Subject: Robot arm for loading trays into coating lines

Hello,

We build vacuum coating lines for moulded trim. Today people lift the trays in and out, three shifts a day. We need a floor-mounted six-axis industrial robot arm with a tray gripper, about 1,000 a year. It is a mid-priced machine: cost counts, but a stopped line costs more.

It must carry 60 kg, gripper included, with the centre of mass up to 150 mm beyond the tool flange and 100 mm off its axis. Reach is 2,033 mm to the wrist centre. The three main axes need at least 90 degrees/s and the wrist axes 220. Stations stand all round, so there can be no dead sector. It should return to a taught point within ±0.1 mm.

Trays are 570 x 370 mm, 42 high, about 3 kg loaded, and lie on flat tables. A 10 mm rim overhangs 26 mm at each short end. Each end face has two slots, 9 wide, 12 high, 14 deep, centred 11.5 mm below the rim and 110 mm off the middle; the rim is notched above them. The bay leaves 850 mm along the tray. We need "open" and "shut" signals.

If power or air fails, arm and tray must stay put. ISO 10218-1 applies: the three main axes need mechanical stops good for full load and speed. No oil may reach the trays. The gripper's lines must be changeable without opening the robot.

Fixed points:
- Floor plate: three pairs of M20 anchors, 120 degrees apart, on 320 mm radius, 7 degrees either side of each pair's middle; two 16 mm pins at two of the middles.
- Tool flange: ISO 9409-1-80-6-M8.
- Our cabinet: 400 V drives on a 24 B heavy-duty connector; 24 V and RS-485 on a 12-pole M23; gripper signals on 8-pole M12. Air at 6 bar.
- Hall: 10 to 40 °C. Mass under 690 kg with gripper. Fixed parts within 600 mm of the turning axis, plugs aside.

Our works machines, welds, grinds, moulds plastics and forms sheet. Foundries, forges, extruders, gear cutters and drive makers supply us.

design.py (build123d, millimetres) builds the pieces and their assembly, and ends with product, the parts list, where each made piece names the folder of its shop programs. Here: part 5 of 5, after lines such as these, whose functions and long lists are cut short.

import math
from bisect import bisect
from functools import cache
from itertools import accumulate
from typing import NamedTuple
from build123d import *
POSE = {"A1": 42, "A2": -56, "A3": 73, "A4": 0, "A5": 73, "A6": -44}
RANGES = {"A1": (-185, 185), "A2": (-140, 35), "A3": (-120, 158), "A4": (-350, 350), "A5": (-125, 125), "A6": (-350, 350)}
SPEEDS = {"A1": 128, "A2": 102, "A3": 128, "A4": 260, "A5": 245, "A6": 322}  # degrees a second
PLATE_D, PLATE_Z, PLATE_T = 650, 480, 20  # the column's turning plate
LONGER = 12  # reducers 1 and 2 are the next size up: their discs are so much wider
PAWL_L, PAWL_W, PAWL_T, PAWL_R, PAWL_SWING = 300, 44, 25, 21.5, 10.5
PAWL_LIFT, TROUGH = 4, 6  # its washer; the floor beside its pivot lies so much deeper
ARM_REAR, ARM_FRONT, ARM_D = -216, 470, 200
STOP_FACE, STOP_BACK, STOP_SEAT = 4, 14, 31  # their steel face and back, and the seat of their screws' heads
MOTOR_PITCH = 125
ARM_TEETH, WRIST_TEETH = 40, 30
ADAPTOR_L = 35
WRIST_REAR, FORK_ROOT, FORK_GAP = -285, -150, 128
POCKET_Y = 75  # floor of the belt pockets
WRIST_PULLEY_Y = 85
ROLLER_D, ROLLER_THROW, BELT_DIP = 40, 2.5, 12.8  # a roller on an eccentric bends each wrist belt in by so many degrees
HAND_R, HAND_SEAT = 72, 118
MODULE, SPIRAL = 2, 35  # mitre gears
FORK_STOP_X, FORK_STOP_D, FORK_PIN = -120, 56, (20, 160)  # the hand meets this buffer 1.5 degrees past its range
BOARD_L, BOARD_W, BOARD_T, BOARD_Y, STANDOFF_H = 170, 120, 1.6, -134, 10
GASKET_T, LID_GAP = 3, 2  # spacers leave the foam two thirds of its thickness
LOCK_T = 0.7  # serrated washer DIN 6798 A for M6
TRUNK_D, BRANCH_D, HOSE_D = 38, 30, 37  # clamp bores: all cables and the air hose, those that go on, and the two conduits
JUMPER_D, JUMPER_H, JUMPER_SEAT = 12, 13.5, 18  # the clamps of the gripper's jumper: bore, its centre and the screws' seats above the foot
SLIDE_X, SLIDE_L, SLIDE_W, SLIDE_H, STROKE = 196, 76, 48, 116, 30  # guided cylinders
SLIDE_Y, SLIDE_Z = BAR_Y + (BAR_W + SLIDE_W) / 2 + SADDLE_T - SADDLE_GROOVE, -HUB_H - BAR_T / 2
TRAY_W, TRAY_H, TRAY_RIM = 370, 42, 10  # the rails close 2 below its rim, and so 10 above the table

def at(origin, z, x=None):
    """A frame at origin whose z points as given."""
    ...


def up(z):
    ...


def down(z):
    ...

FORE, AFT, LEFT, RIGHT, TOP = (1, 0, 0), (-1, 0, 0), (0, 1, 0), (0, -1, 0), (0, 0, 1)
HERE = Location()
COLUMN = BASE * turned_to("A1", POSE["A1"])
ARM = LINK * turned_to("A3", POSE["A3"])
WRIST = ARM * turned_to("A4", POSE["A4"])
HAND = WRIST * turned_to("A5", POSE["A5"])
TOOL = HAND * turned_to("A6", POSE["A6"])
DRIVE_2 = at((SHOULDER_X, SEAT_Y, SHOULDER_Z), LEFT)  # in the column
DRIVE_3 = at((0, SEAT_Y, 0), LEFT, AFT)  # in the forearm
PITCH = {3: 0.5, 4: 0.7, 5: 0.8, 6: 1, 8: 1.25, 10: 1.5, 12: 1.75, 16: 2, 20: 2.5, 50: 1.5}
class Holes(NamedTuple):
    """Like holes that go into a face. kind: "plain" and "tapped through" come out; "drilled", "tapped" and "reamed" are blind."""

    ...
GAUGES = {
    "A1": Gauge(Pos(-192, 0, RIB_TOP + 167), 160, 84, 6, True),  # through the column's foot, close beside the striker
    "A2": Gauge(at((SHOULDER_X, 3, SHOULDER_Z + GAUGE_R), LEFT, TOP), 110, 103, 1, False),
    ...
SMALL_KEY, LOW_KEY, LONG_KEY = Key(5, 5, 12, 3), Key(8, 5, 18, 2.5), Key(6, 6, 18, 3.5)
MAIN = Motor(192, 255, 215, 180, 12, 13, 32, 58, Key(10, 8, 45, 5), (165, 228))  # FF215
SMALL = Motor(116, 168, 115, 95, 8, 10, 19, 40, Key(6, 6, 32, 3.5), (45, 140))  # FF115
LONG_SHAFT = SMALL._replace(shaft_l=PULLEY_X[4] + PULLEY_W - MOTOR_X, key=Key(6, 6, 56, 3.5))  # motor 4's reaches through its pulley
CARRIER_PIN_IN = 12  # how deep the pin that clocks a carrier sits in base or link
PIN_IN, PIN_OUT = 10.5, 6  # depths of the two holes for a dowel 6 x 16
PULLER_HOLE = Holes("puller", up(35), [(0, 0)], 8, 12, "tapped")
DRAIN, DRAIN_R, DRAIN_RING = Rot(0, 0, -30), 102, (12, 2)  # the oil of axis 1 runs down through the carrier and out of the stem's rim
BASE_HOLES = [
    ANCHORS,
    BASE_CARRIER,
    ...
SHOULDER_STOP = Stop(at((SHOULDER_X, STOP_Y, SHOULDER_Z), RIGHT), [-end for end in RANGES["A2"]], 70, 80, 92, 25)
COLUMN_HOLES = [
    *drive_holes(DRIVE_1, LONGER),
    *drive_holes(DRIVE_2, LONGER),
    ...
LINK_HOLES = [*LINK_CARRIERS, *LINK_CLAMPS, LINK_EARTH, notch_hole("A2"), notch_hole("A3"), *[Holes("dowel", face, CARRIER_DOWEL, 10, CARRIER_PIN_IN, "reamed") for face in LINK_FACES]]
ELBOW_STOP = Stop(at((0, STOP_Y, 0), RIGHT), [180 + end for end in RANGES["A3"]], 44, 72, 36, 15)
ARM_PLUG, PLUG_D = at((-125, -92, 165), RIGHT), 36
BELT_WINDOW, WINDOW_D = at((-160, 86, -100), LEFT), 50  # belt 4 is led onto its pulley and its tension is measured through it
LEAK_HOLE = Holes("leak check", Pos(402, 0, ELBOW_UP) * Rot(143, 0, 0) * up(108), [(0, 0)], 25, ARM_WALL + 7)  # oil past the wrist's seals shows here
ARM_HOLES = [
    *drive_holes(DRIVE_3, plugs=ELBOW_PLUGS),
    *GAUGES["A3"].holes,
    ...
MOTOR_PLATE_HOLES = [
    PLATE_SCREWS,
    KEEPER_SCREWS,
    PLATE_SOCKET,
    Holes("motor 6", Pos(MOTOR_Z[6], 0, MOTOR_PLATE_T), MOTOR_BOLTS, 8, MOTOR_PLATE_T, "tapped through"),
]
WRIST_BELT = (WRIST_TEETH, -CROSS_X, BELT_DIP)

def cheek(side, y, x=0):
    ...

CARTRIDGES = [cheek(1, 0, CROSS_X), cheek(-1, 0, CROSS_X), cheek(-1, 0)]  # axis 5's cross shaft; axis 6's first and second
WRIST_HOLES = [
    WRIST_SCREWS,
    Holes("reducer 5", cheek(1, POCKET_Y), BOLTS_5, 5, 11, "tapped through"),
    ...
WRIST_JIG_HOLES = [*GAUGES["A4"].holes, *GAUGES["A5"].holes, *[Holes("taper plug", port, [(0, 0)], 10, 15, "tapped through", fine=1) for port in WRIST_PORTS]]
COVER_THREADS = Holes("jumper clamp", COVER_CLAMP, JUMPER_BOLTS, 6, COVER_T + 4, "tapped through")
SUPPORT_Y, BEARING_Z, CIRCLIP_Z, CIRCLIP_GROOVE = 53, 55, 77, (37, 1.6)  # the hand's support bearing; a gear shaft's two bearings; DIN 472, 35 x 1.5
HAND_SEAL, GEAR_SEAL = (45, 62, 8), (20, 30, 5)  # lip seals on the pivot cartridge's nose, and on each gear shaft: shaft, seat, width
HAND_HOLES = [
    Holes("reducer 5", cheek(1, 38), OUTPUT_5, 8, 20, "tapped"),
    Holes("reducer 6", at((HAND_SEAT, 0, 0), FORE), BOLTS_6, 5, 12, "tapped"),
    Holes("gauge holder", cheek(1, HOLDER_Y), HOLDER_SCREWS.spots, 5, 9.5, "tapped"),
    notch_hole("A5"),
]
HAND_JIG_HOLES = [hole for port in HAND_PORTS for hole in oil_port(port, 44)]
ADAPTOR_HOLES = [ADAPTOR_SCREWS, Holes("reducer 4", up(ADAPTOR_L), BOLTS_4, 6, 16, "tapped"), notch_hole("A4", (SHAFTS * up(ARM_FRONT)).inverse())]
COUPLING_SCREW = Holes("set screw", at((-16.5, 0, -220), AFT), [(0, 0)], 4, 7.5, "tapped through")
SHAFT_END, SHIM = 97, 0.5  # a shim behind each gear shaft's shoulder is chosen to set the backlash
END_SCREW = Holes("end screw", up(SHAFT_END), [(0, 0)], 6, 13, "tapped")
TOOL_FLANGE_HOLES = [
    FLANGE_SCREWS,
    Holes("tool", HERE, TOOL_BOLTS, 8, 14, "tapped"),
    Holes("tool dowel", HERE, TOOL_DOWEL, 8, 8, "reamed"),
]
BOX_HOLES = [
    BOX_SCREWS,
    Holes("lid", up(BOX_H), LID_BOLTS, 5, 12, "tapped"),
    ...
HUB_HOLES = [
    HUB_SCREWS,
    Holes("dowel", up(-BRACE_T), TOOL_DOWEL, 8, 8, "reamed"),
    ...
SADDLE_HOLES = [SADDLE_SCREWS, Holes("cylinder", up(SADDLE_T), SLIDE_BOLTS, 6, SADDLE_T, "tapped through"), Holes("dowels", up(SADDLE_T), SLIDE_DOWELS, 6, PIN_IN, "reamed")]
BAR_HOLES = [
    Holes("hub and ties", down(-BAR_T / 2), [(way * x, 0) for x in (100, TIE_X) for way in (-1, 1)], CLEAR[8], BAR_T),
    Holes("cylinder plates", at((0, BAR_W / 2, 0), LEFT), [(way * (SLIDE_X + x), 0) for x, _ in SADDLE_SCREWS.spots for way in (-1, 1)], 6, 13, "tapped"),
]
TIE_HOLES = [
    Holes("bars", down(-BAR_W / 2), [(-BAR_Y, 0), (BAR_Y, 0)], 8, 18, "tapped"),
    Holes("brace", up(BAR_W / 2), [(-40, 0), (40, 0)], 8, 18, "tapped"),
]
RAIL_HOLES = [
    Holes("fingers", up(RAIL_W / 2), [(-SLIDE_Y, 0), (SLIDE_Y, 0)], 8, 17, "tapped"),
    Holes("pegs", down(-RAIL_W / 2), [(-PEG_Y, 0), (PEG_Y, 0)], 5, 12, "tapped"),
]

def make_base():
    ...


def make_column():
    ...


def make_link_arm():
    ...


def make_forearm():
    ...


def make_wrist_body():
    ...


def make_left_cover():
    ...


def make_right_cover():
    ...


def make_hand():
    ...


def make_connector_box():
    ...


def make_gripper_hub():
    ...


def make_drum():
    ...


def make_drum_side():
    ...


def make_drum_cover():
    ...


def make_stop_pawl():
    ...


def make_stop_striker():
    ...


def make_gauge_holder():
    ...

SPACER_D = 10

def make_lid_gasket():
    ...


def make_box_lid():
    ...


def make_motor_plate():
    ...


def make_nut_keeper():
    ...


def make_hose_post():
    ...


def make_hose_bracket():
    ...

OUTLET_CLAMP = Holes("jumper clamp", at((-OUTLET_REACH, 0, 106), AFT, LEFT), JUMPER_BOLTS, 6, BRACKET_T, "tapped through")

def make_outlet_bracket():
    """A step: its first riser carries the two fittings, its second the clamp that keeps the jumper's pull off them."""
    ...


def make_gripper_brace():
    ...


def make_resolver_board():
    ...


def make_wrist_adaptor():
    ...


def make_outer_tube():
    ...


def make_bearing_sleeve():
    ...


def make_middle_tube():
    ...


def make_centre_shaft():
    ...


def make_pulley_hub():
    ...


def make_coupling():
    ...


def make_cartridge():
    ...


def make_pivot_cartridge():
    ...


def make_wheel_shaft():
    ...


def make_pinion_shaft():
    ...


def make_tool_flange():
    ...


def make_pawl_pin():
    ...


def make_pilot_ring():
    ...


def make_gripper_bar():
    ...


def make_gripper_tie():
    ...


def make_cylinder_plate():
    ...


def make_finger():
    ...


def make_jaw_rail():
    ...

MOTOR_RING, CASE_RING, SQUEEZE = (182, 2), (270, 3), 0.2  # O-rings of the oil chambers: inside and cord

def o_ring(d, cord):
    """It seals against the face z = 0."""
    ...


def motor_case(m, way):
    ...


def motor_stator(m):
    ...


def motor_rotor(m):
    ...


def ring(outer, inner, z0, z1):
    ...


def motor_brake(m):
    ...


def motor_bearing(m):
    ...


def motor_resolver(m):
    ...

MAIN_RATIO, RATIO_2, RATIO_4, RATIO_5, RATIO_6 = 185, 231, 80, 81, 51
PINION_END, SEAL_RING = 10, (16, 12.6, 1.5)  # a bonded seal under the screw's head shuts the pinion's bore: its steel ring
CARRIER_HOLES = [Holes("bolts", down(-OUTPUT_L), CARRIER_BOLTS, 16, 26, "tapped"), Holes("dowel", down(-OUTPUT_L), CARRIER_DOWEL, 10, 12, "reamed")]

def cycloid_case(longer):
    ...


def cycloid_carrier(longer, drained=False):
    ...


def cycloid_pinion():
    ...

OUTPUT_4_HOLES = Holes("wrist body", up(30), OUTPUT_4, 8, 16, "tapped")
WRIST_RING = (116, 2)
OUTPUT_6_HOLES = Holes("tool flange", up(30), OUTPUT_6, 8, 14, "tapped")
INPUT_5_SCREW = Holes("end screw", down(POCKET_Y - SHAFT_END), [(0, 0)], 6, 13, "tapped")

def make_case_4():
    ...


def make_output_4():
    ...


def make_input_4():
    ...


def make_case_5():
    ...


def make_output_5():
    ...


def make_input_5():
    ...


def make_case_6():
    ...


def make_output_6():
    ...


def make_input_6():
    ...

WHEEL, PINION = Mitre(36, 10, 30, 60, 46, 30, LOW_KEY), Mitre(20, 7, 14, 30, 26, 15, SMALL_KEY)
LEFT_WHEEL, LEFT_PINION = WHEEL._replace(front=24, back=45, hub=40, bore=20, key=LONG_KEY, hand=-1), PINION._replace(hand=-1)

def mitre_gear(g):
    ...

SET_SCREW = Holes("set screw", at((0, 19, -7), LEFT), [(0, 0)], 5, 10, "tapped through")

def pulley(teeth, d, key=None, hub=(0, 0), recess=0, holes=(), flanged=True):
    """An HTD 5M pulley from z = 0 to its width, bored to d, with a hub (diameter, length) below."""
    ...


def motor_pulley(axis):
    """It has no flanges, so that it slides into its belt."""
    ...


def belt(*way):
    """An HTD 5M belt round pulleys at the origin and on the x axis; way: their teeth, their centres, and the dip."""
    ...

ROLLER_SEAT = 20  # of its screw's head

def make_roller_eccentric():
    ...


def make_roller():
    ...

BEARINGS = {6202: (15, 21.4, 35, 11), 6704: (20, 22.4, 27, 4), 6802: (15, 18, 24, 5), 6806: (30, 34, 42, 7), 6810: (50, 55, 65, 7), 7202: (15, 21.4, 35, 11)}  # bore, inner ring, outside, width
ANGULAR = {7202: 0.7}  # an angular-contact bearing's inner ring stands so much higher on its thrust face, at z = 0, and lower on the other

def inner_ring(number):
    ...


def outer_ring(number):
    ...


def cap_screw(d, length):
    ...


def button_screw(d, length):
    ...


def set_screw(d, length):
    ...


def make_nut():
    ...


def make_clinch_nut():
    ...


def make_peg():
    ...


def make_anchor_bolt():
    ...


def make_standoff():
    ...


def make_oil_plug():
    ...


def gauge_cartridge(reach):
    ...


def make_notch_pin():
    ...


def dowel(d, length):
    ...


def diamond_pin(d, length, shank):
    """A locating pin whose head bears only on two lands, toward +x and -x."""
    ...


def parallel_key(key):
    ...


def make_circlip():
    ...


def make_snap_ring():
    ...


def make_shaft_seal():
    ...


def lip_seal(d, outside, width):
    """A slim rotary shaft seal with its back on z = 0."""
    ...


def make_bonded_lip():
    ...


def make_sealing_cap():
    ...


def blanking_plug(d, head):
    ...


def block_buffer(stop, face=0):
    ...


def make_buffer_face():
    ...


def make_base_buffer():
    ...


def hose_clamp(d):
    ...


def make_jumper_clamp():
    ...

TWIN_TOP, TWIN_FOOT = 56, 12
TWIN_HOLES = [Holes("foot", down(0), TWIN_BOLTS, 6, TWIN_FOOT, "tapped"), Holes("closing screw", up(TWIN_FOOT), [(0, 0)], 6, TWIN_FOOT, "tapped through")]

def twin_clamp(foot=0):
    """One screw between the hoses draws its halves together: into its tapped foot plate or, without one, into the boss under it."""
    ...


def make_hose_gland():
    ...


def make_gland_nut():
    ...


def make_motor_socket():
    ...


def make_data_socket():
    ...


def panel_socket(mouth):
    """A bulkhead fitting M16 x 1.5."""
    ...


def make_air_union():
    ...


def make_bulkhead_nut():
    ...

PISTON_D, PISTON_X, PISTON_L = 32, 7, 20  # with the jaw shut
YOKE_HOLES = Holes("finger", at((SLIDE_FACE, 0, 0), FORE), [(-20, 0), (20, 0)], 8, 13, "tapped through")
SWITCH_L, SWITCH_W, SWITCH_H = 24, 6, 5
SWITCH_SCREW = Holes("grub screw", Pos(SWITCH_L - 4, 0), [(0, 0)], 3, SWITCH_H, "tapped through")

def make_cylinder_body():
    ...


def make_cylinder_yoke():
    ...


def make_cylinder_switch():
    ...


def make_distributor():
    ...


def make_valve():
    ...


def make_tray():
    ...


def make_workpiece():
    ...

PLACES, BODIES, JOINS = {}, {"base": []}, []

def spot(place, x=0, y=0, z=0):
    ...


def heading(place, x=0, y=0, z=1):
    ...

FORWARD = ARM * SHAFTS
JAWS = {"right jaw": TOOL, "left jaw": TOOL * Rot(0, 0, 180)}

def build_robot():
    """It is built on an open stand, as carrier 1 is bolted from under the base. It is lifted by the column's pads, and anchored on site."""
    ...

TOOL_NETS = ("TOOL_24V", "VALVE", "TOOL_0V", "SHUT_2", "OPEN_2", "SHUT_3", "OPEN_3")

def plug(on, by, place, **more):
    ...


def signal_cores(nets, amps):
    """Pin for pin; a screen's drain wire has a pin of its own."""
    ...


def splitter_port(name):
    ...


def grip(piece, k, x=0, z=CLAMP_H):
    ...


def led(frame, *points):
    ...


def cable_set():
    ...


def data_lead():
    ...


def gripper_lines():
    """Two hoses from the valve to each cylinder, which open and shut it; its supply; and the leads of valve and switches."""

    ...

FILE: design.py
def tool_jumper():
    """Air and signals from the forearm's outlets to the gripper, behind the wrist: one loop winds up with axis 4, and one with axes 5 and 6."""
    ends = {
        "air out": plug("Air union-2", "fitting", PLACES["Air union"][1] * up(15)),
        "tool out": plug("Tool socket-2", "M12 8", PLACES["Tool socket"][1] * up(7)),
        "air in": plug("Air union-3", "fitting", PLACES["Air union"][2] * up(15)),
        "tool in": {**splitter_port("trunk"), "by": "M12 8"},
    }
    holds = {name: grip("Jumper clamp", k, z=JUMPER_H) for k, name in enumerate(("arm", "wrist", "hub"), 1)}
    first = led(WRIST, (-270, 300, -35), (-250, 380, -140), (-160, 435, -225), (-90, 420, -160), (-105, 320, -45), (-130, 190, 15))
    second = led(TOOL, (60, 130, 90), (55, 190, -30), (0, 270, -110), (-70, 270, -80), (-50, 170, -5), (20, 95, 5))
    runs = [
        ["air out", 140, "arm"],
        ["tool out", 110, "arm"],
        {"cover": "grey spiral", "via": ["arm", 1100, *first, "wrist", 800, *second, "hub"]},
        ["hub", 185, "air in"],
        ["hub", 190, "tool in"],
    ]
    cables = [
        {"kind": "black PU hose 6x4", "d": 6, "from": "air out", "to": "air in"},
        {"kind": "8x0.14 robot cable", "d": 4.9, "from": "tool out", "to": "tool in", "cores": signal_cores(TOOL_NETS, 0.15)},
    ]
    return {"name": "Tool jumper", "ends": ends, "holds": holds, "runs": runs, "cables": cables}


def harnesses():
    return [cable_set(), data_lead(), *gripper_lines(), tool_jumper()]


# ================================================================ the product
WHITE, DARK, BLACK = "#d6d6cf paint", "#3d4448 paint", "#1c1e20 paint"
MAIN_MOTOR = "AC servo motor FF215, 22 N m, 55 at peak, 4.9 kW, to 4500 rpm, 400 V 15 A, with 24 V brake of 43 N m, resolver and thermistor"
WRIST_MOTOR = "AC servo motor FF115, 4.5 N m, 14 at peak, 1.5 kW, to 6000 rpm, 400 V 4 A, with 24 V brake of 8 N m, resolver and thermistor; shaft 19 x 40 or 19 x 64"
MAIN_REDUCER = f"two-stage cycloidal reducer, size 320, {MAIN_RATIO} to 1, 3130 N m, with main bearings, seals and input pinion"
REDUCER_2 = f"two-stage cycloidal reducer, size 500, {RATIO_2} to 1, 4900 N m, with main bearings, seals and input pinion"
REDUCER_1 = f"two-stage cycloidal reducer, size 500, {MAIN_RATIO} to 1, 4900 N m, with main bearings for 11000 N m of tilt, seals, oil way and input pinion"
REDUCER_4 = f"strain wave reducer, hollow high-torque unit 40, {RATIO_4} to 1, 268 N m, with crossed roller bearing"
REDUCER_5 = f"cycloidal reducer, size 25, {RATIO_5} to 1, 245 N m, sealed, with output bearing"
REDUCER_6 = f"cycloidal reducer, size 110, {RATIO_6} to 1, 120 N m, sealed, with output bearing"
CYLINDER = f"guided air cylinder, bore {PISTON_D}, stroke {STROKE}, double acting, with a magnet in its piston"
MOTOR_SOCKET = "modular heavy-duty bulkhead connector, size 24 B: 9 poles 690 V 40 A, 24 poles 500 V 16 A, and 8 terminals on its leading earth contacts"
ROLLER = f"belt tension roller {ROLLER_D} x 18, sealed ball bearing on an eccentric"
SHOULDER_BUFFER = "block buffer 70 x 38 x 80, natural polyurethane 92 Shore A, between a steel back and a hardened steel face"
BONDED_SEAL = "bonded seal M10, 10.7 x 16 x 1.5, nitrile, 400 bar"
DEEP_GROOVE, PAIRED = "ball bearing {}-2RS", "angular-contact ball bearing {}-B-2RS, 40 degrees, ground to pair without play"
MITRE = f"spiral mitre bevel gear, module {MODULE}, {SPIRAL} degrees, hardened and ground"


def threads(*groups):
    tapped = [g for g in groups if g.kind.startswith("tapped")]
    return [{"male": False, "d": g.d, "pitch": g.pitch, "from": spot(p), "to": spot(p, z=-g.depth)} for g in tapped for p in g.places]


def stud(d, length, fine=0):
    return [{"male": True, "d": d, "pitch": fine or PITCH[d], "from": [0, 0, 0], "to": [0, 0, -length]}]


def made(folder, material, finish, holes=()):
    return {"folder": folder, "material": material, "finish": finish, "threads": threads(*holes)}


def bought(name, material, finish, grams, **more):
    return {"bought": name, "material": material, "finish": finish, "grams": grams, **more}


def hinge(name, on, moves, place):
    joint = {"name": name, "type": "hinge", "on": on, "moves": moves, "at": spot(place), "axis": heading(place)}
    if name in RANGES:
        joint["range"] = [end - POSE[name] for end in RANGES[name]]
    return joint


def copies(piece, part):
    return [place * part for place in PLACES[piece]]


def named(piece):
    return [f"{piece}-{k + 1}" for k in range(len(PLACES[piece]))]


if __name__ == "__main__":
    order = build_robot()
    assembly = Compound(children=[
        *copies("Base", make_base()),  # Base
        *copies("Drum", make_drum()),  # Drum
        *copies("Drum side", make_drum_side()),  # Drum side
        *copies("Drum cover", make_drum_cover()),  # Drum cover
        *copies("Stop pawl", make_stop_pawl()),  # Stop pawl
        *copies("Pawl pin", make_pawl_pin()),  # Pawl pin
        *copies("Stop striker", make_stop_striker()),  # Stop striker
        *copies("Connector box", make_connector_box()),  # Connector box
        *copies("Box lid", make_box_lid()),  # Box lid
        *copies("Lid gasket", make_lid_gasket()),  # Lid gasket
        *copies("Resolver board", make_resolver_board()),  # Resolver board
        *copies("Column", make_column()),  # Column
        *copies("Hose post", make_hose_post()),  # Hose post
        *copies("Link arm", make_link_arm()),  # Link arm
        *copies("Forearm", make_forearm()),  # Forearm
        *copies("Hose bracket", make_hose_bracket()),  # Hose bracket
        *copies("Outlet bracket", make_outlet_bracket()),  # Outlet bracket
        *copies("Motor plate", make_motor_plate()),  # Motor plate
        *copies("Nut keeper", make_nut_keeper()),  # Nut keeper
        *copies("Outer tube", make_outer_tube()),  # Outer tube
        *copies("Bearing sleeve", make_bearing_sleeve()),  # Bearing sleeve
        *copies("Middle tube", make_middle_tube()),  # Middle tube
        *copies("Centre shaft", make_centre_shaft()),  # Centre shaft
        *copies("Pulley hub", make_pulley_hub()),  # Pulley hub
        *copies("Coupling", make_coupling()),  # Coupling
        *copies("Wrist adaptor", make_wrist_adaptor()),  # Wrist adaptor
        *copies("Wrist body", make_wrist_body()),  # Wrist body
        *copies("Left cover", make_left_cover()),  # Left cover
        *copies("Right cover", make_right_cover()),  # Right cover
        *copies("Cartridge", make_cartridge()),  # Cartridge
        *copies("Pivot cartridge", make_pivot_cartridge()),  # Pivot cartridge
        *copies("Wheel shaft", make_wheel_shaft()),  # Wheel shaft
        *copies("Pinion shaft", make_pinion_shaft()),  # Pinion shaft
        *copies("Hand", make_hand()),  # Hand
        *copies("Gauge holder", make_gauge_holder()),  # Gauge holder
        *copies("Tool flange", make_tool_flange()),  # Tool flange
        *copies("Gripper hub", make_gripper_hub()),  # Gripper hub
        *copies("Pilot ring", make_pilot_ring()),  # Pilot ring
        *copies("Gripper brace", make_gripper_brace()),  # Gripper brace
        *copies("Gripper bar", make_gripper_bar()),  # Gripper bar
        *copies("Gripper tie", make_gripper_tie()),  # Gripper tie
        *copies("Cylinder plate", make_cylinder_plate()),  # Cylinder plate
        *copies("Finger", make_finger()),  # Finger
        *copies("Jaw rail", make_jaw_rail()),  # Jaw rail
        *copies("Main motor case", motor_case(MAIN, -1)),  # Main motor case
        *copies("Main motor stator", motor_stator(MAIN)),  # Main motor stator
        *copies("Main motor rotor", motor_rotor(MAIN)),  # Main motor rotor
        *copies("Main motor brake", motor_brake(MAIN)),  # Main motor brake
        *copies("Main motor bearing", motor_bearing(MAIN)),  # Main motor bearing
        *copies("Main motor resolver", motor_resolver(MAIN)),  # Main motor resolver
        *copies("Top motor case", motor_case(SMALL, 1)),  # Top motor case
        *copies("Wrist motor case", motor_case(SMALL, 0)),  # Wrist motor case
        *copies("Wrist motor stator", motor_stator(SMALL)),  # Wrist motor stator
        *copies("Wrist motor rotor", motor_rotor(SMALL)),  # Wrist motor rotor
        *copies("Long motor rotor", motor_rotor(LONG_SHAFT)),  # Long motor rotor
        *copies("Wrist motor brake", motor_brake(SMALL)),  # Wrist motor brake
        *copies("Wrist motor bearing", motor_bearing(SMALL)),  # Wrist motor bearing
        *copies("Wrist motor resolver", motor_resolver(SMALL)),  # Wrist motor resolver
        *copies("Base reducer case", cycloid_case(LONGER)),  # Base reducer case
        *copies("Base reducer bearing", ring(262, 218.06, 0, 18)),  # Base reducer bearing
        *copies("Base reducer carrier", cycloid_carrier(LONGER, drained=True)),  # Base reducer carrier
        *copies("Base reducer pinion", cycloid_pinion()),  # Base reducer pinion
        *copies("Main reducer case", cycloid_case(0)),  # Main reducer case
        *copies("Main reducer bearing", ring(262, 218.06, 0, 18)),  # Main reducer bearing
        *copies("Main reducer carrier", cycloid_carrier(0)),  # Main reducer carrier
        *copies("Main reducer pinion", cycloid_pinion()),  # Main reducer pinion
        *copies("Shoulder reducer case", cycloid_case(LONGER)),  # Shoulder reducer case
        *copies("Shoulder reducer bearing", ring(262, 218.06, 0, 18)),  # Shoulder reducer bearing
        *copies("Shoulder reducer carrier", cycloid_carrier(LONGER)),  # Shoulder reducer carrier
        *copies("Shoulder reducer pinion", cycloid_pinion()),  # Shoulder reducer pinion
        *copies("Reducer 4 case", make_case_4()),  # Reducer 4 case
        *copies("Reducer 4 output", make_output_4()),  # Reducer 4 output
        *copies("Reducer 4 input", make_input_4()),  # Reducer 4 input
        *copies("Reducer 5 case", make_case_5()),  # Reducer 5 case
        *copies("Reducer 5 output", make_output_5()),  # Reducer 5 output
        *copies("Reducer 5 input", make_input_5()),  # Reducer 5 input
        *copies("Reducer 6 case", make_case_6()),  # Reducer 6 case
        *copies("Reducer 6 output", make_output_6()),  # Reducer 6 output
        *copies("Reducer 6 input", make_input_6()),  # Reducer 6 input
        *copies("Mitre wheel", mitre_gear(WHEEL)),  # Mitre wheel
        *copies("Mitre pinion", mitre_gear(PINION)),  # Mitre pinion
        *copies("Left-hand mitre wheel", mitre_gear(LEFT_WHEEL)),  # Left-hand mitre wheel
        *copies("Left-hand mitre pinion", mitre_gear(LEFT_PINION)),  # Left-hand mitre pinion
        *copies("Tube pulley", pulley(ARM_TEETH, 48)),  # Tube pulley
        *copies("Hub pulley", pulley(ARM_TEETH, 52)),  # Hub pulley
        *copies("Motor pulley 4", motor_pulley(4)),  # Motor pulley 4
        *copies("Motor pulley 5", motor_pulley(5)),  # Motor pulley 5
        *copies("Wrist pulley", pulley(WRIST_TEETH, 15, SMALL_KEY, (21.2, WRIST_PULLEY_Y - CIRCLIP_Z), 7.5)),  # Wrist pulley
        *copies("Motor belt 4", belt(ARM_TEETH, 2 * MOTOR_PITCH, 0)),  # Motor belt 4
        *copies("Motor belt 5", belt(ARM_TEETH, MOTOR_PITCH, 0)),  # Motor belt 5
        *copies("Wrist belt", belt(*WRIST_BELT)),  # Wrist belt
        *copies("Roller eccentric", make_roller_eccentric()),  # Roller eccentric
        *copies("Roller", make_roller()),  # Roller
        *copies("Bearing 6202 outer", outer_ring(6202)),  # Bearing 6202 outer
        *copies("Bearing 6202 inner", inner_ring(6202)),  # Bearing 6202 inner
        *copies("Bearing 6704 outer", outer_ring(6704)),  # Bearing 6704 outer
        *copies("Bearing 6704 inner", inner_ring(6704)),  # Bearing 6704 inner
        *copies("Bearing 6802 outer", outer_ring(6802)),  # Bearing 6802 outer
        *copies("Bearing 6802 inner", inner_ring(6802)),  # Bearing 6802 inner
        *copies("Bearing 6806 outer", outer_ring(6806)),  # Bearing 6806 outer
        *copies("Bearing 6806 inner", inner_ring(6806)),  # Bearing 6806 inner
        *copies("Bearing 6810 outer", outer_ring(6810)),  # Bearing 6810 outer
        *copies("Bearing 6810 inner", inner_ring(6810)),  # Bearing 6810 inner
        *copies("Bearing 7202 outer", outer_ring(7202)),  # Bearing 7202 outer
        *copies("Bearing 7202 inner", inner_ring(7202)),  # Bearing 7202 inner
        *copies("Circlip", make_circlip()),  # Circlip
        *copies("Snap ring", make_snap_ring()),  # Snap ring
        *copies("Key 5x5", parallel_key(SMALL_KEY)),  # Key 5x5
        *copies("Key 8x5", parallel_key(LOW_KEY)),  # Key 8x5
        *copies("Key 6x6", parallel_key(LONG_KEY)),  # Key 6x6
        *copies("Diamond pin 10x20", diamond_pin(10, 20, CARRIER_PIN_IN)),  # Diamond pin 10x20
        *copies("Diamond pin 6x16", diamond_pin(6, 16, PIN_IN)),  # Diamond pin 6x16
        *copies("Dowel 8x20", dowel(8, 20)),  # Dowel 8x20
        *copies("Dowel 6x16", dowel(6, 16)),  # Dowel 6x16
        *copies("Dowel 16x40", dowel(16, 40)),  # Dowel 16x40
        *copies("Stop pin", dowel(*FORK_PIN)),  # Stop pin
        *copies("Shim", ring(21, 15.05, 0, SHIM)),  # Shim
        *copies("Set screw", set_screw(5, 8)),  # Set screw
        *copies("Short set screw", set_screw(4, 5)),  # Short set screw
        *copies("Switch screw", set_screw(3, SWITCH_H)),  # Switch screw
        *copies("Motor nut", make_nut()),  # Motor nut
        *copies("Clinch nut", make_clinch_nut()),  # Clinch nut
        *copies("Pawl washer", ring(44, 25, 0, PAWL_LIFT)),  # Pawl washer
        *copies("Small washer", ring(15, 8.4, 0, 1.6)),  # Small washer
        *copies("Lid spacer", ring(SPACER_D, 5.3, 0, LID_GAP)),  # Lid spacer
        *copies("Peg", make_peg()),  # Peg
        *copies("Lock washer", ring(11, 6.4, 0, LOCK_T)),  # Lock washer
        *copies("Large lock washer", ring(15, 8.4, 0, 0.8)),  # Large lock washer
        *copies("End washer", ring(18, 6.4, 0, 1.6)),  # End washer
        *copies("Shaft seal", make_shaft_seal()),  # Shaft seal
        *copies("Bonded seal ring", ring(*SEAL_RING[:2], 0, SEAL_RING[2])),  # Bonded seal ring
        *copies("Bonded seal lip", make_bonded_lip()),  # Bonded seal lip
        *copies("Hand seal", lip_seal(*HAND_SEAL)),  # Hand seal
        *copies("Cartridge seal", lip_seal(*GEAR_SEAL)),  # Cartridge seal
        *copies("Tube seal", lip_seal(32, 42, 4)),  # Tube seal
        *copies("Centre seal", lip_seal(18, 24, 3)),  # Centre seal
        *copies("Seal track", ring(18, 15, 0, 4)),  # Seal track
        *copies("Motor O-ring", o_ring(*MOTOR_RING)),  # Motor O-ring
        *copies("Reducer O-ring", o_ring(*CASE_RING)),  # Reducer O-ring
        *copies("Drain O-ring", o_ring(*DRAIN_RING)),  # Drain O-ring
        *copies("Wrist O-ring", o_ring(*WRIST_RING)),  # Wrist O-ring
        *copies("Cartridge O-ring", o_ring(74.4, 2)),  # Cartridge O-ring
        *copies("Pilot O-ring", o_ring(56.4, 2)),  # Pilot O-ring
        *copies("Sealing cap", make_sealing_cap()),  # Sealing cap
        *copies("Inspection plug", blanking_plug(PLUG_D, 46)),  # Inspection plug
        *copies("Window plug", blanking_plug(WINDOW_D, 60)),  # Window plug
        *copies("Leak plug", blanking_plug(LEAK_HOLE.d, 42)),  # Leak plug
        *copies("Oil plug", make_oil_plug()),  # Oil plug
        *copies("Taper plug", set_screw(10, 8)),  # Taper plug
        *copies("Base buffer", make_base_buffer()),  # Base buffer
        *copies("Shoulder buffer", block_buffer(SHOULDER_STOP)),  # Shoulder buffer
        *copies("Buffer face", make_buffer_face()),  # Buffer face
        *copies("Elbow buffer", block_buffer(ELBOW_STOP, STOP_FACE)),  # Elbow buffer
        *copies("Wrist buffer", ring(FORK_STOP_D, FORK_PIN[0] - 0.5, 4 - FORK_GAP / 2, FORK_GAP / 2 - 4)),  # Wrist buffer
        *copies("Gauge cartridge 19", gauge_cartridge(GAUGES["A5"].reach)),  # Gauge cartridge 19
        *copies("Gauge cartridge 53", gauge_cartridge(GAUGES["A4"].reach)),  # Gauge cartridge 53
        *copies("Gauge cartridge 110", gauge_cartridge(GAUGES["A2"].reach)),  # Gauge cartridge 110
        *copies("Gauge cartridge 160", gauge_cartridge(GAUGES["A1"].reach)),  # Gauge cartridge 160
        *copies("Notch pin", make_notch_pin()),  # Notch pin
        *copies("Hose clamp", hose_clamp(TRUNK_D)),  # Hose clamp
        *copies("Small clamp", hose_clamp(BRANCH_D)),  # Small clamp
        *copies("Twin clamp", twin_clamp(TWIN_FOOT)),  # Twin clamp
        *copies("Plain twin clamp", twin_clamp()),  # Plain twin clamp
        *copies("Jumper clamp", make_jumper_clamp()),  # Jumper clamp
        *copies("Hose gland", make_hose_gland()),  # Hose gland
        *copies("Gland nut", make_gland_nut()),  # Gland nut
        *copies("Motor socket", make_motor_socket()),  # Motor socket
        *copies("Data socket", make_data_socket()),  # Data socket
        *copies("Air union", make_air_union()),  # Air union
        *copies("Tool socket", panel_socket(10)),  # Tool socket
        *copies("Bulkhead nut", make_bulkhead_nut()),  # Bulkhead nut
        *copies("Distributor", make_distributor()),  # Distributor
        *copies("Cylinder switch", make_cylinder_switch()),  # Cylinder switch
        *copies("Standoff", make_standoff()),  # Standoff
        *copies("Cylinder body", make_cylinder_body()),  # Cylinder body
        *copies("Cylinder yoke", make_cylinder_yoke()),  # Cylinder yoke
        *copies("Valve", make_valve()),  # Valve
        *copies("Tray", make_tray()),  # Tray
        *copies("Workpiece", make_workpiece()),  # Workpiece
        *copies("Anchor washer", ring(37, 21, 0, 3)),  # Anchor washer
        *copies("Anchor bolt", make_anchor_bolt()),  # Anchor bolt
        *copies("Button screw M5x6", button_screw(5, 6)),  # Button screw M5x6
        *copies("Button screw M6x16", button_screw(6, 16)),  # Button screw M6x16
        *copies("Screw M3x6", cap_screw(3, 6)),  # Screw M3x6
        *copies("Screw M4x10", cap_screw(4, 10)),  # Screw M4x10
        *copies("Screw M4x16", cap_screw(4, 16)),  # Screw M4x16
        *copies("Screw M4x30", cap_screw(4, 30)),  # Screw M4x30
        *copies("Screw M5x14", cap_screw(5, 14)),  # Screw M5x14
        *copies("Screw M5x16", cap_screw(5, 16)),  # Screw M5x16
        *copies("Screw M5x20", cap_screw(5, 20)),  # Screw M5x20
        *copies("Screw M6x12", cap_screw(6, 12)),  # Screw M6x12
        *copies("Screw M6x16", cap_screw(6, 16)),  # Screw M6x16
        *copies("Screw M6x25", cap_screw(6, 25)),  # Screw M6x25
        *copies("Screw M6x50", cap_screw(6, 50)),  # Screw M6x50
        *copies("Screw M6x65", cap_screw(6, 65)),  # Screw M6x65
        *copies("Screw M8x10", cap_screw(8, 10)),  # Screw M8x10
        *copies("Screw M8x16", cap_screw(8, 16)),  # Screw M8x16
        *copies("Screw M8x20", cap_screw(8, 20)),  # Screw M8x20
        *copies("Screw M8x25", cap_screw(8, 25)),  # Screw M8x25
        *copies("Screw M8x30", cap_screw(8, 30)),  # Screw M8x30
        *copies("Screw M8x35", cap_screw(8, 35)),  # Screw M8x35
        *copies("Screw M8x40", cap_screw(8, 40)),  # Screw M8x40
        *copies("Screw M8x55", cap_screw(8, 55)),  # Screw M8x55
        *copies("Screw M10x60", cap_screw(10, 60)),  # Screw M10x60
        *copies("Screw M12x30", cap_screw(12, 30)),  # Screw M12x30
        *copies("Screw M12x45", cap_screw(12, 45)),  # Screw M12x45
        *copies("Screw M16x50", cap_screw(16, 50)),  # Screw M16x50
    ])

    pieces = {
        "Base": made("base", "ductile iron", WHITE, BASE_HOLES),
        "Drum": made("drum", "steel DC01", DARK),
        "Drum side": made("drum_side", "steel DC01", DARK),
        "Drum cover": made("drum_cover", "steel DC01", DARK),
        "Stop pawl": made("stop_pawl", "wear steel 450 HB", "blackened steel"),
        "Pawl pin": made("pawl_pin", "alloy steel 42CrMo4", "bright steel", [PULLER_HOLE]),
        "Stop striker": made("stop_striker", "alloy steel 42CrMo4", "blackened steel"),
        "Connector box": made("connector_box", "aluminium A356", "#a9aca8 paint", BOX_HOLES),
        "Box lid": made("box_lid", "aluminium 5052-H32", DARK),
        "Lid gasket": made("lid_gasket", "foam", "black rubber"),
        "Resolver board": made("resolver_board", "FR4", "green"),
        "Column": made("column", "ductile iron", WHITE, COLUMN_HOLES),
        "Hose post": made("hose_post", "structural steel S355", WHITE),
        "Link arm": made("link_arm", "ductile iron", WHITE, LINK_HOLES),
        "Forearm": made("forearm", "aluminium A356", WHITE, ARM_HOLES),
        "Hose bracket": made("hose_bracket", "structural steel S355", WHITE),
        "Outlet bracket": made("outlet_bracket", "structural steel S355", WHITE, [OUTLET_CLAMP]),
        "Motor plate": made("motor_plate", "aluminium 6061-T6", WHITE, MOTOR_PLATE_HOLES),
        "Nut keeper": made("nut_keeper", "aluminium 5052-H32", "aluminium"),
        "Outer tube": made("outer_tube", "alloy steel 42CrMo4", "bright steel"),
        "Bearing sleeve": made("bearing_sleeve", "steel C45", "bright steel"),
        "Middle tube": made("middle_tube", "alloy steel 42CrMo4", "bright steel"),
        "Centre shaft": made("centre_shaft", "alloy steel 42CrMo4", "bright steel"),
        "Pulley hub": made("pulley_hub", "steel C45", "bright steel"),
        "Coupling": made("coupling", "alloy steel 42CrMo4", "bright steel", [COUPLING_SCREW]),
        "Wrist adaptor": made("wrist_adaptor", "aluminium 6061-T6", WHITE, ADAPTOR_HOLES),
        "Wrist body": made("wrist_body", "aluminium A356", WHITE, WRIST_HOLES + WRIST_JIG_HOLES),
        "Left cover": made("left_cover", "aluminium A356", WHITE, [COVER_THREADS]),
        "Right cover": made("right_cover", "aluminium A356", WHITE),
        "Cartridge": made("cartridge", "steel C45", "bright steel"),
        "Pivot cartridge": made("pivot_cartridge", "steel C45", "bright steel"),
        "Wheel shaft": made("wheel_shaft", "alloy steel 42CrMo4", "bright steel", [END_SCREW]),
        "Pinion shaft": made("pinion_shaft", "alloy steel 42CrMo4", "bright steel", [END_SCREW]),
        "Hand": made("hand", "aluminium A356", WHITE, HAND_HOLES + HAND_JIG_HOLES),
        "Gauge holder": made("gauge_holder", "steel C45", WHITE, GAUGES["A6"].holes),
        "Tool flange": made("tool_flange", "alloy steel 42CrMo4", "nickel steel", TOOL_FLANGE_HOLES),
        "Gripper hub": made("gripper_hub", "aluminium A356", BLACK, HUB_HOLES),
        "Pilot ring": made("pilot_ring", "steel C45", "bright steel"),
        "Gripper brace": made("gripper_brace", "aluminium 5052-H32", BLACK),
        "Gripper bar": made("gripper_bar", "aluminium 6061-T6", "anodised aluminium", BAR_HOLES),
        "Gripper tie": made("gripper_tie", "aluminium 6061-T6", "anodised aluminium", TIE_HOLES),
        "Cylinder plate": made("cylinder_plate", "aluminium 6061-T6", "anodised aluminium", SADDLE_HOLES),
        "Finger": made("finger", "aluminium 6061-T6", BLACK),
        "Jaw rail": made("jaw_rail", "aluminium 6061-T6", BLACK, RAIL_HOLES),
        "Main motor case": bought(MAIN_MOTOR, "aluminium", BLACK, 6200),
        "Main motor stator": bought(MAIN_MOTOR, "copper", "copper", 8200),
        "Main motor rotor": bought(MAIN_MOTOR, "steel", "bright steel", 5600, threads=threads(Holes("end", down(-MAIN.shaft_l), [(0, 0)], 10, 24, "tapped"))),
        "Main motor brake": bought(MAIN_MOTOR, "steel", "grey steel", 2600),
        "Main motor bearing": bought(MAIN_MOTOR, "bearing steel", "bright steel", 350),
        "Main motor resolver": bought(MAIN_MOTOR, "steel", "brass", 200),
        "Top motor case": bought(WRIST_MOTOR, "aluminium", BLACK, 1900),
        "Wrist motor case": bought(WRIST_MOTOR, "aluminium", BLACK, 1900),
        "Wrist motor stator": bought(WRIST_MOTOR, "copper", "copper", 1800),
        "Wrist motor rotor": bought(WRIST_MOTOR, "steel", "bright steel", 1700),
        "Long motor rotor": bought(WRIST_MOTOR, "steel", "bright steel", 1755),
        "Wrist motor brake": bought(WRIST_MOTOR, "steel", "grey steel", 600),
        "Wrist motor bearing": bought(WRIST_MOTOR, "bearing steel", "bright steel", 120),

        "Wrist motor resolver": bought(WRIST_MOTOR, "steel", "brass", 140),
        "Base reducer case": bought(REDUCER_1, "alloy steel", "#b4b6b2 paint", 14500),
        "Base reducer bearing": bought(REDUCER_1, "bearing steel", "bright steel", 1900),
        "Base reducer carrier": bought(REDUCER_1, "alloy steel", "grey steel", 36000, threads=threads(*CARRIER_HOLES)),
        "Base reducer pinion": bought(REDUCER_1, "hardened steel", "bright steel", 700),
        "Main reducer case": bought(MAIN_REDUCER, "alloy steel", "#b4b6b2 paint", 11000),
        "Main reducer bearing": bought(MAIN_REDUCER, "bearing steel", "bright steel", 1900),
        "Main reducer carrier": bought(MAIN_REDUCER, "alloy steel", "grey steel", 28800, threads=threads(*CARRIER_HOLES)),
        "Main reducer pinion": bought(MAIN_REDUCER, "hardened steel", "bright steel", 700),
        "Shoulder reducer case": bought(REDUCER_2, "alloy steel", "#b4b6b2 paint", 14500),
        "Shoulder reducer bearing": bought(REDUCER_2, "bearing steel", "bright steel", 1900),
        "Shoulder reducer carrier": bought(REDUCER_2, "alloy steel", "grey steel", 36000, threads=threads(*CARRIER_HOLES)),
        "Shoulder reducer pinion": bought(REDUCER_2, "hardened steel", "bright steel", 700),
        "Reducer 4 case": bought(REDUCER_4, "alloy steel", WHITE, 4300),
        "Reducer 4 output": bought(REDUCER_4, "bearing steel", "grey steel", 2700, threads=threads(OUTPUT_4_HOLES)),
        "Reducer 4 input": bought(REDUCER_4, "alloy steel", "bright steel", 900),
        "Reducer 5 case": bought(REDUCER_5, "alloy steel", "grey steel", 1100),
        "Reducer 5 output": bought(REDUCER_5, "bearing steel", "bright steel", 2400),
        "Reducer 5 input": bought(REDUCER_5, "alloy steel", "bright steel", 240, threads=threads(INPUT_5_SCREW)),
        "Reducer 6 case": bought(REDUCER_6, "alloy steel", WHITE, 1650),
        "Reducer 6 output": bought(REDUCER_6, "bearing steel", "bright steel", 1900, threads=threads(OUTPUT_6_HOLES)),
        "Reducer 6 input": bought(REDUCER_6, "alloy steel", "bright steel", 220),
        "Mitre wheel": bought(f"{MITRE}, 36 teeth, right hand, bore 30 with 8 keyway", "hardened steel", "bright steel", 355),
        "Left-hand mitre wheel": bought(f"{MITRE}, 36 teeth, left hand, bore 20 with 6 keyway", "hardened steel", "bright steel", 340),
        "Mitre pinion": bought(f"{MITRE}, 20 teeth, right hand, bore 15 with 5 keyway", "hardened steel", "bright steel", 75),
        "Left-hand mitre pinion": bought(f"{MITRE}, 20 teeth, left hand, bore 15 with 5 keyway", "hardened steel", "bright steel", 75),
        "Tube pulley": bought("timing pulley HTD 5M, 40 teeth, 15 mm belt, bore 48 H7", "steel", "blackened steel", 180),
        "Hub pulley": bought("timing pulley HTD 5M, 40 teeth, 15 mm belt, bore 52 H7", "steel", "blackened steel", 135),
        "Motor pulley 4": bought("timing pulley HTD 5M, 40 teeth, no flanges, bore 19, keyway, long hub", "steel", "blackened steel", 660, threads=threads(SET_SCREW)),
        "Motor pulley 5": bought("timing pulley HTD 5M, 40 teeth, no flanges, bore 19, keyway", "steel", "blackened steel", 500, threads=threads(SET_SCREW)),
        "Wrist pulley": bought("timing pulley HTD 5M, 30 teeth, bore 15, keyway", "aluminium", "aluminium", 75),
        "Motor belt 4": bought("timing belt HTD 5M, 15 wide, endless, 700 long", "rubber", "black rubber", 36, flexible=True),
        "Motor belt 5": bought("timing belt HTD 5M, 15 wide, endless, 450 long", "rubber", "black rubber", 23, flexible=True),
        "Wrist belt": bought("timing belt HTD 5M, 15 wide, endless, 575 long", "rubber", "black rubber", 29, flexible=True),
        "Roller eccentric": bought(ROLLER, "steel", "bright steel", 115),
        "Roller": bought(ROLLER, "bearing steel", "bright steel", 80),
        "Circlip": bought("bore circlip DIN 472 35 x 1.5, groove 37 x 1.6", "spring steel", "blackened steel", 3.3, flexible=True),
        "Snap ring": bought("snap ring for bores SB 65, a circlip without lugs, 2.3 x 1.5, groove 66.2 x 1.6", "spring steel", "blackened steel", 5.3, flexible=True),
        "Key 5x5": bought("parallel key DIN 6885 A 5 x 5 x 12", "steel", "bright steel", 2.1),
        "Key 8x5": bought("parallel key DIN 6885-3 A 8 x 5 x 18", "steel", "bright steel", 5.1),
        "Key 6x6": bought("parallel key DIN 6885 A 6 x 6 x 18", "steel", "bright steel", 4.7),
        "Diamond pin 10x20": bought("hardened diamond locating pin, 20 long: shank 10 r6, head 9.96 with two lands of 2.5", "hardened steel", "bright steel", 11),
        "Diamond pin 6x16": bought("hardened diamond locating pin, 16 long: shank 6 r6, head 5.96 with two lands of 1.5", "hardened steel", "bright steel", 3.1),
        "Dowel 8x20": {"bought": "ISO2338 8x20"},
        "Dowel 6x16": bought("hardened dowel pin 6 m6 x 16, ISO 8734", "hardened steel", "bright steel", 3.5),
        "Dowel 16x40": bought("hardened dowel pin 16 m6 x 40, ISO 8734", "hardened steel", "bright steel", 62),
        "Stop pin": bought("hardened dowel pin 20 m6 x 160, ISO 8735", "hardened steel", "bright steel", 390),
        "Shim": bought("shim ring DIN 988 15 x 21 x 0.5, or 0.3 to 1.2 as the backlash asks", "steel", "bright steel", 0.7),
        "Set screw": bought("set screw ISO 4029 M5 x 8", "steel", "blackened steel", 0.8, threads=stud(5, 8)),
        "Short set screw": bought("set screw ISO 4029 M4 x 5", "steel", "blackened steel", 0.3, threads=stud(4, 5)),
        "Motor nut": {"bought": "ISO4032 M8"},
        "Clinch nut": {"bought": "CLINCH M5"},
        "Pawl washer": {"bought": "ISO7089 M24"},
        "Small washer": bought("small washer ISO 7092 M8", "steel", "zinc steel", 1.5),
        "Lid spacer": bought("spacer 10 x 5.3 x 2", "aluminium", "aluminium", 0.3),
        "Peg": bought("locating pin 8 x 14, cone point, M5 stud", "hardened steel", "bright steel", 6, threads=stud(5, 10)),
        "Lock washer": bought("serrated lock washer DIN 6798 A M6, for an earth lug", "spring steel", "zinc steel", 0.3),
        "Large lock washer": bought("serrated lock washer DIN 6798 A M8, for an earth lug", "spring steel", "zinc steel", 0.7),
        "End washer": bought("large washer ISO 7093 M6", "steel", "zinc steel", 2.8),
        "Shaft seal": bought("rotary shaft seal 50 x 72 x 8, type AS, FKM", "rubber", "black rubber", 37),
        "Bonded seal ring": bought(BONDED_SEAL, "steel", "zinc steel", 0.9),
        "Bonded seal lip": bought(BONDED_SEAL, "rubber", "black rubber", 0.07),
        "Hand seal": bought("rotary shaft seal 45 x 62 x 8, type A, NBR", "rubber", "black rubber", 25),
        "Cartridge seal": bought("rotary shaft seal 20 x 30 x 5, type A, FKM", "rubber", "black rubber", 4),
        "Tube seal": bought("rotary shaft seal 32 x 42 x 4, FKM", "rubber", "black rubber", 4),
        "Centre seal": bought("rotary shaft seal 18 x 24 x 3, FKM", "rubber", "black rubber", 1.2),
        "Seal track": bought("hardened and ground collar 15 x 18 x 4", "bearing steel", "bright steel", 2.4),
        "Motor O-ring": bought("O-ring 182 x 2, NBR 70", "rubber NBR", "black rubber", 2.2),
        "Reducer O-ring": bought("O-ring 270 x 3, NBR 70", "rubber NBR", "black rubber", 7.3),
        "Drain O-ring": bought("O-ring 12 x 2, NBR 70", "rubber NBR", "black rubber", 0.2),
        "Wrist O-ring": bought("O-ring 116 x 2, NBR 70", "rubber NBR", "black rubber", 1.4),
        "Cartridge O-ring": bought("O-ring 74 x 2, NBR 70", "rubber NBR", "black rubber", 0.9),
        "Pilot O-ring": bought("O-ring 56 x 2, NBR 70", "rubber NBR", "black rubber", 0.7),
        "Sealing cap": bought("end cap seal VK 115 x 12, NBR on steel", "rubber", "dark grey rubber", 110),
        "Inspection plug": bought("blanking plug for a 36 hole, NBR", "rubber", "black rubber", 10),
        "Window plug": bought("blanking plug for a 50 hole, NBR", "rubber", "black rubber", 16),
        "Leak plug": bought("blanking plug for a 25 hole, NBR", "rubber", "black rubber", 8),
        "Oil plug": bought("magnetic screw plug M10 with seal", "steel", "zinc steel", 8, threads=stud(10, 8)),
        "Taper plug": bought("taper screw plug DIN 906 M10 x 1", "steel", "zinc steel", 3.5, threads=stud(10, 8, fine=1)),
        "Base buffer": bought("block buffer 120 x 40 x 40, polyurethane 92 Shore A, with a steel face and two steel sleeves", "steel and polyurethane", "black plastic", 370),
        "Shoulder buffer": bought(SHOULDER_BUFFER, "steel and polyurethane", "#c4c5c0 plastic", 525),
        "Buffer face": bought(SHOULDER_BUFFER, "steel", "blackened steel", 80),
        "Elbow buffer": bought("block buffer 44 x 38 x 72, natural polyurethane 92 Shore A, between a zinc-plated steel back and face", "steel and polyurethane", "#c4c5c0 plastic", 355),
        "Wrist buffer": bought("elastomer spring 56 x 20 x 120, polyurethane 92 Shore A", "TPU", "black plastic", 310),
        **{f"Gauge cartridge {g.reach}": bought(f"zeroing gauge cartridge M12, sprung pin {g.reach} long, with cap", "steel", "zinc steel", round(25 + 0.6 * g.reach), threads=stud(12, 10))
           for g in GAUGES.values()},
        "Notch pin": bought("zeroing pin 6 f7 x 12 with a V notch", "hardened steel", "bright steel", 2.5),
        "Hose clamp": bought(f"split hose clamp DIN 3015-1, {TRUNK_D}", "PP", "black plastic", 70),
        "Small clamp": bought(f"split hose clamp DIN 3015-1, {BRANCH_D}", "PP", "black plastic", 80),
        "Twin clamp": bought(f"split twin hose clamp DIN 3015-3, {HOSE_D}, with tapped foot plate", "steel and PP", "black plastic", 140, threads=threads(*TWIN_HOLES)),
        "Plain twin clamp": bought(f"split twin hose clamp DIN 3015-3, {HOSE_D}, with cover plate", "steel and PP", "black plastic", 90),
        "Jumper clamp": bought(f"split hose clamp DIN 3015-1, {JUMPER_D}, smooth, with rounded mouths", "PP", "black plastic", 14),
        "Hose gland": bought(f"split cable gland M50 x 1.5, for {TRUNK_D}, with face seal", "PA6", "black plastic", 35, threads=stud(50, 13)),
        "Gland nut": bought("gland lock nut M50 x 1.5", "PA6", "black plastic", 8, threads=threads(Holes("thread", HERE, [(0, 0)], 50, 6, "tapped through"))),
        "Motor socket": bought(MOTOR_SOCKET, "aluminium", BLACK, 450),
        "Data socket": bought("M23 flange connector, 12 poles", "brass", "nickel", 70),
        "Air union": bought("push-in bulkhead union M16 x 1.5 for hose 6", "brass", "nickel", 28, threads=stud(16, 9, fine=1.5)),
        "Tool socket": bought("M12 panel connector, 8 poles, A-coded, mounting thread M16 x 1.5", "brass", "nickel", 22, threads=stud(16, 9, fine=1.5)),
        "Bulkhead nut": bought("lock nut M16 x 1.5", "brass", "nickel", 3, threads=threads(Holes("thread", HERE, [(0, 0)], 16, 3, "tapped through", fine=1.5))),
        "Distributor": bought("passive sensor and actuator distributor, M12 8 poles to 5 x M8 3 poles", "PA6", "black plastic", 75),
        "Cylinder switch": bought("magnetic cylinder switch for a T-slot, PNP, 24 V, with lead and M8 plug", "PA6", "black plastic", 1.5, threads=threads(SWITCH_SCREW)),
        "Switch screw": bought("set screw ISO 4029 M3 x 5", "steel", "blackened steel", 0.2, threads=stud(3, SWITCH_H)),
        "Standoff": bought("hexagon standoff M3 x 10, male-female", "brass", "brass", 2, threads=stud(3, 6) + threads(Holes("top", up(STANDOFF_H), [(0, 0)], 3, 7, "tapped"))),
        "Cylinder body": bought(CYLINDER, "aluminium", "aluminium", 950),
        "Cylinder yoke": bought(CYLINDER, "steel", "bright steel", 700, threads=threads(YOKE_HOLES)),
        "Valve": bought("5/2 solenoid air valve 24 V 2 W, spring return, on a sub-base with inlet check valve, silencers and 2 x 4 push-in outlets", "aluminium", "aluminium", 170),
        "Tray": bought("carrier tray of the coater, 570 x 370", "PP", "#262b2c plastic", 2300, prop=True),
        "Workpiece": bought("moulded trim strip that is to be coated", "ABS", "#8e918e plastic", 100, prop=True),
        "Anchor washer": {"bought": "ISO7089 M20", "finish": "blackened steel"},
        "Anchor bolt": bought("floor anchor bolt M20 with hexagon head", "steel", "zinc steel", 210),
        **{f"Bearing {n} {half}": bought(f"{(PAIRED if n in ANGULAR else DEEP_GROOVE).format(n)}, {b[0]} x {b[2]} x {b[3]}", "bearing steel", "bright steel", grams)
           for (n, b), grams in zip(BEARINGS.items(), (22, 3, 4, 13, 26, 23)) for half in ("outer", "inner")},
        **{name: {"bought": f"ISO4762 {name.split()[1]}", "finish": "zinc steel"} for name in PLACES if name.startswith("Screw")},
        **{name: {"bought": f"ISO7380 {name.split()[2]}", "finish": "blackened steel"} for name in PLACES if name.startswith("Button screw")},
    }

    product = {
        "name": "Six-axis industrial robot, 60 kg, with tray gripper",
        "yearly": 1000,
        "pieces": pieces,
        "bodies": BODIES,
        "joins": JOINS,
        "joints": [
            hinge("A1", "base", "column", COLUMN * up(PLATE_Z)),
            hinge("A2", "column", "link", COLUMN * DRIVE_2),
            hinge("A3", "link", "forearm", ARM * DRIVE_3),
            hinge("A4", "forearm", "wrist", FORWARD * up(ARM_FRONT + ADAPTOR_L + 16)),
            hinge("A5", "wrist", "hand", WRIST * cheek(1, 0)),
            hinge("A6", "hand", "tool", HAND * at((HAND_SEAT, 0, 0), FORE)),
            hinge("rotor 1", "column", "rotor 1", PLACES["Main motor rotor"][0]),
            hinge("rotor 2", "column", "rotor 2", PLACES["Main motor rotor"][1]),
            hinge("rotor 3", "forearm", "rotor 3", PLACES["Main motor rotor"][2]),
            hinge("rotor 4", "forearm", "rotor 4", PLACES["Motor pulley 4"][0]),
            hinge("rotor 5", "forearm", "rotor 5", PLACES["Motor pulley 5"][0]),
            hinge("outer tube", "forearm", "outer tube", FORWARD),
            hinge("input 4", "forearm", "input 4", PLACES["Reducer 4 input"][0]),
            hinge("middle tube", "wrist", "middle tube", FORWARD),
            hinge("centre shaft", "wrist", "centre shaft", FORWARD),  # it runs in the middle tube, and is counted from the wrist
            hinge("cross shaft 5", "wrist", "cross shaft 5", WRIST * CARTRIDGES[0]),
            hinge("input 5", "wrist", "input 5", WRIST * cheek(1, POCKET_Y)),
            hinge("cross shaft 6", "wrist", "cross shaft 6", WRIST * CARTRIDGES[1]),
            hinge("pivot shaft 6", "hand", "pivot shaft 6", WRIST * CARTRIDGES[2]),  # it runs in the wrist's cheek, and is counted from the hand
            hinge("hand shaft", "hand", "hand shaft", HAND * at((HAND_SEAT, 0, 0), FORE)),
            *[hinge(name, "wrist", name, place * up(ROLLER_SEAT)) for name, place in zip(("roller 5", "roller 6"), PLACES["Roller"])],
            {**hinge("pawl", "base", "pawl", PLACES["Stop pawl"][0]), "range": [0, 2 * PAWL_SWING]},
            *[{"name": body, "type": "slide", "on": "tool", "moves": body, "at": spot(jaw, SLIDE_X, 0, SLIDE_Z), "axis": heading(jaw, *FORE), "range": [0, STROKE]}
              for body, jaw in JAWS.items()],
            {"name": "tray", "type": "slide", "on": "tool", "moves": "tray", "at": spot(PLACES["Tray"][0]), "axis": heading(TOOL, z=-1), "range": [0, 2 * TRAY_H],
             "after": dict.fromkeys(JAWS, STROKE), "comes_out": True, "holds_by": ["Jaw rail-1", "Tray-1"]},
        ],
        "followers": [{"joint": "pawl", "between": ["Stop pawl-1", "Stop striker-1"], "pushed": True}],
        "stops": [{"joint": "pawl", "at": end, "between": ["Stop pawl-1", buffer]} for end, buffer in zip((0, 2 * PAWL_SWING), named("Base buffer"))],
        "couples": [
            {"follows": "rotor 1", "drive": "A1", "ratio": -MAIN_RATIO, "between": ["Base reducer pinion-1", "Base reducer carrier-1"], "unit": True},
            {"follows": "rotor 2", "drive": "A2", "ratio": RATIO_2, "between": ["Shoulder reducer pinion-1", "Shoulder reducer carrier-1"], "unit": True},
            {"follows": "rotor 3", "drive": "A3", "ratio": -MAIN_RATIO, "between": ["Main reducer pinion-1", "Main reducer carrier-1"], "unit": True},
            {"follows": "input 4", "drive": "A4", "ratio": -RATIO_4, "between": ["Reducer 4 input-1", "Reducer 4 output-1"], "unit": True},
            {"follows": "outer tube", "drive": "input 4", "ratio": 1, "between": ["Outer tube-1", "Reducer 4 input-1"]},
            {"follows": "rotor 4", "drive": "outer tube", "between": ["Motor pulley 4-1", "Tube pulley-1"], "belt": "Motor belt 4-1"},
            {"follows": "input 5", "drive": "A5", "ratio": -RATIO_5, "between": ["Reducer 5 input-1", "Reducer 5 output-1"], "unit": True},
            {"follows": "cross shaft 5", "drive": "input 5", "between": ["Wrist pulley-1", "Wrist pulley-2"], "belt": "Wrist belt-1"},
            {"follows": "middle tube", "drive": "cross shaft 5", "ratio": 1, "between": ["Mitre wheel-1", "Left-hand mitre wheel-1"]},
            {"follows": "rotor 5", "drive": "middle tube", "between": ["Motor pulley 5-1", "Hub pulley-1"], "belt": "Motor belt 5-1"},
            {"follows": "hand shaft", "drive": "A6", "ratio": -RATIO_6, "between": ["Reducer 6 input-1", "Reducer 6 output-1"], "unit": True},
            {"follows": "pivot shaft 6", "drive": "hand shaft", "ratio": -1, "between": ["Left-hand mitre pinion-2", "Mitre pinion-2"]},
            {"follows": "cross shaft 6", "drive": "pivot shaft 6", "between": ["Wrist pulley-3", "Wrist pulley-4"], "belt": "Wrist belt-2"},
            {"follows": "centre shaft", "drive": "cross shaft 6", "ratio": 1, "between": ["Mitre pinion-1", "Left-hand mitre pinion-1"]},
            # The rollers run on the belts' backs, which turns them as a crossed belt would
            {"follows": "roller 5", "drive": "input 5", "between": ["Roller-1", "Wrist pulley-2"], "belt": "Wrist belt-1", "crossed": True},
            {"follows": "roller 6", "drive": "pivot shaft 6", "between": ["Roller-2", "Wrist pulley-4"], "belt": "Wrist belt-2", "crossed": True},
        ],
        # Each rating is the lesser of the reducer's own and of motor x ratio x 0.8.
        "drives": [
            *[{"joint": f"A{k}", "by": [f"Main motor stator-{k}", f"Main motor rotor-{k}"], "rated": rated, "peak": peak, "speed": SPEEDS[f"A{k}"], "brake": True}
              for k, rated, peak in ((1, 3250, 8100), (2, 4060, 10100), (3, 3130, 7800))],
            {"joint": "A4", "by": ["Wrist motor stator-3", "Long motor rotor-1"], "rated": 268, "peak": 560, "speed": SPEEDS["A4"], "brake": True},
            {"joint": "A5", "by": ["Wrist motor stator-2", "Wrist motor rotor-2"], "rated": 245, "peak": 610, "speed": SPEEDS["A5"], "brake": True, "with": "A4"},
            # Motor 6 turns with axis 5 as well as with axis 4
            {"joint": "A6", "by": ["Wrist motor stator-1", "Wrist motor rotor-1"], "rated": 120, "peak": 240, "speed": SPEEDS["A6"], "brake": True, "with": "A4"},
            # Each jaw has a second cylinder, which doubles these forces
            {"joint": "right jaw", "by": ["Cylinder body-1", "Cylinder yoke-1"], "rated": 350, "peak": 390, "speed": 100},
            {"joint": "left jaw", "by": ["Cylinder body-3", "Cylinder yoke-3"], "rated": 350, "peak": 390, "speed": 100},
        ],
        "tools": [{"on": "Tool flange-1", "at": spot(TOOL), "payload_kg": 60}],
        "harnesses": harnesses(),
        "order": order,
        "show": [
            {"move": {"A2": -35, "A3": 25, "A5": 10}, "seconds": 0.7},
            {"move": {"A1": -186, "A6": 90}, "seconds": 1.6},
            {"move": {"A2": 20, "A3": 5, "A5": -25}, "seconds": 0.8},
            {"move": {"A2": -10, "A3": -35, "A4": 35, "A5": 30}, "seconds": 0.8},
            {"move": {"A1": 0, "A2": -20, "A3": 0, "A4": 0, "A5": 20, "A6": 0}, "seconds": 1.6},
            {"move": {"A2": 0, "A5": 0}, "seconds": 0.6},
            {"move": dict.fromkeys(JAWS, STROKE), "seconds": 0.4},
        ],
        "stands": False,
        "mounted": ["Base-1", *named("Anchor bolt")],
        # The 60 kg at the flange include gripper and tray.
        "carries": [{"on": ["Tool flange-1"], "newtons": 600}],
        "spec": {"grams": 665000 + 25000, "volts": 400, "mates": [["Tool flange-1", "PCD 80"]]},
    }
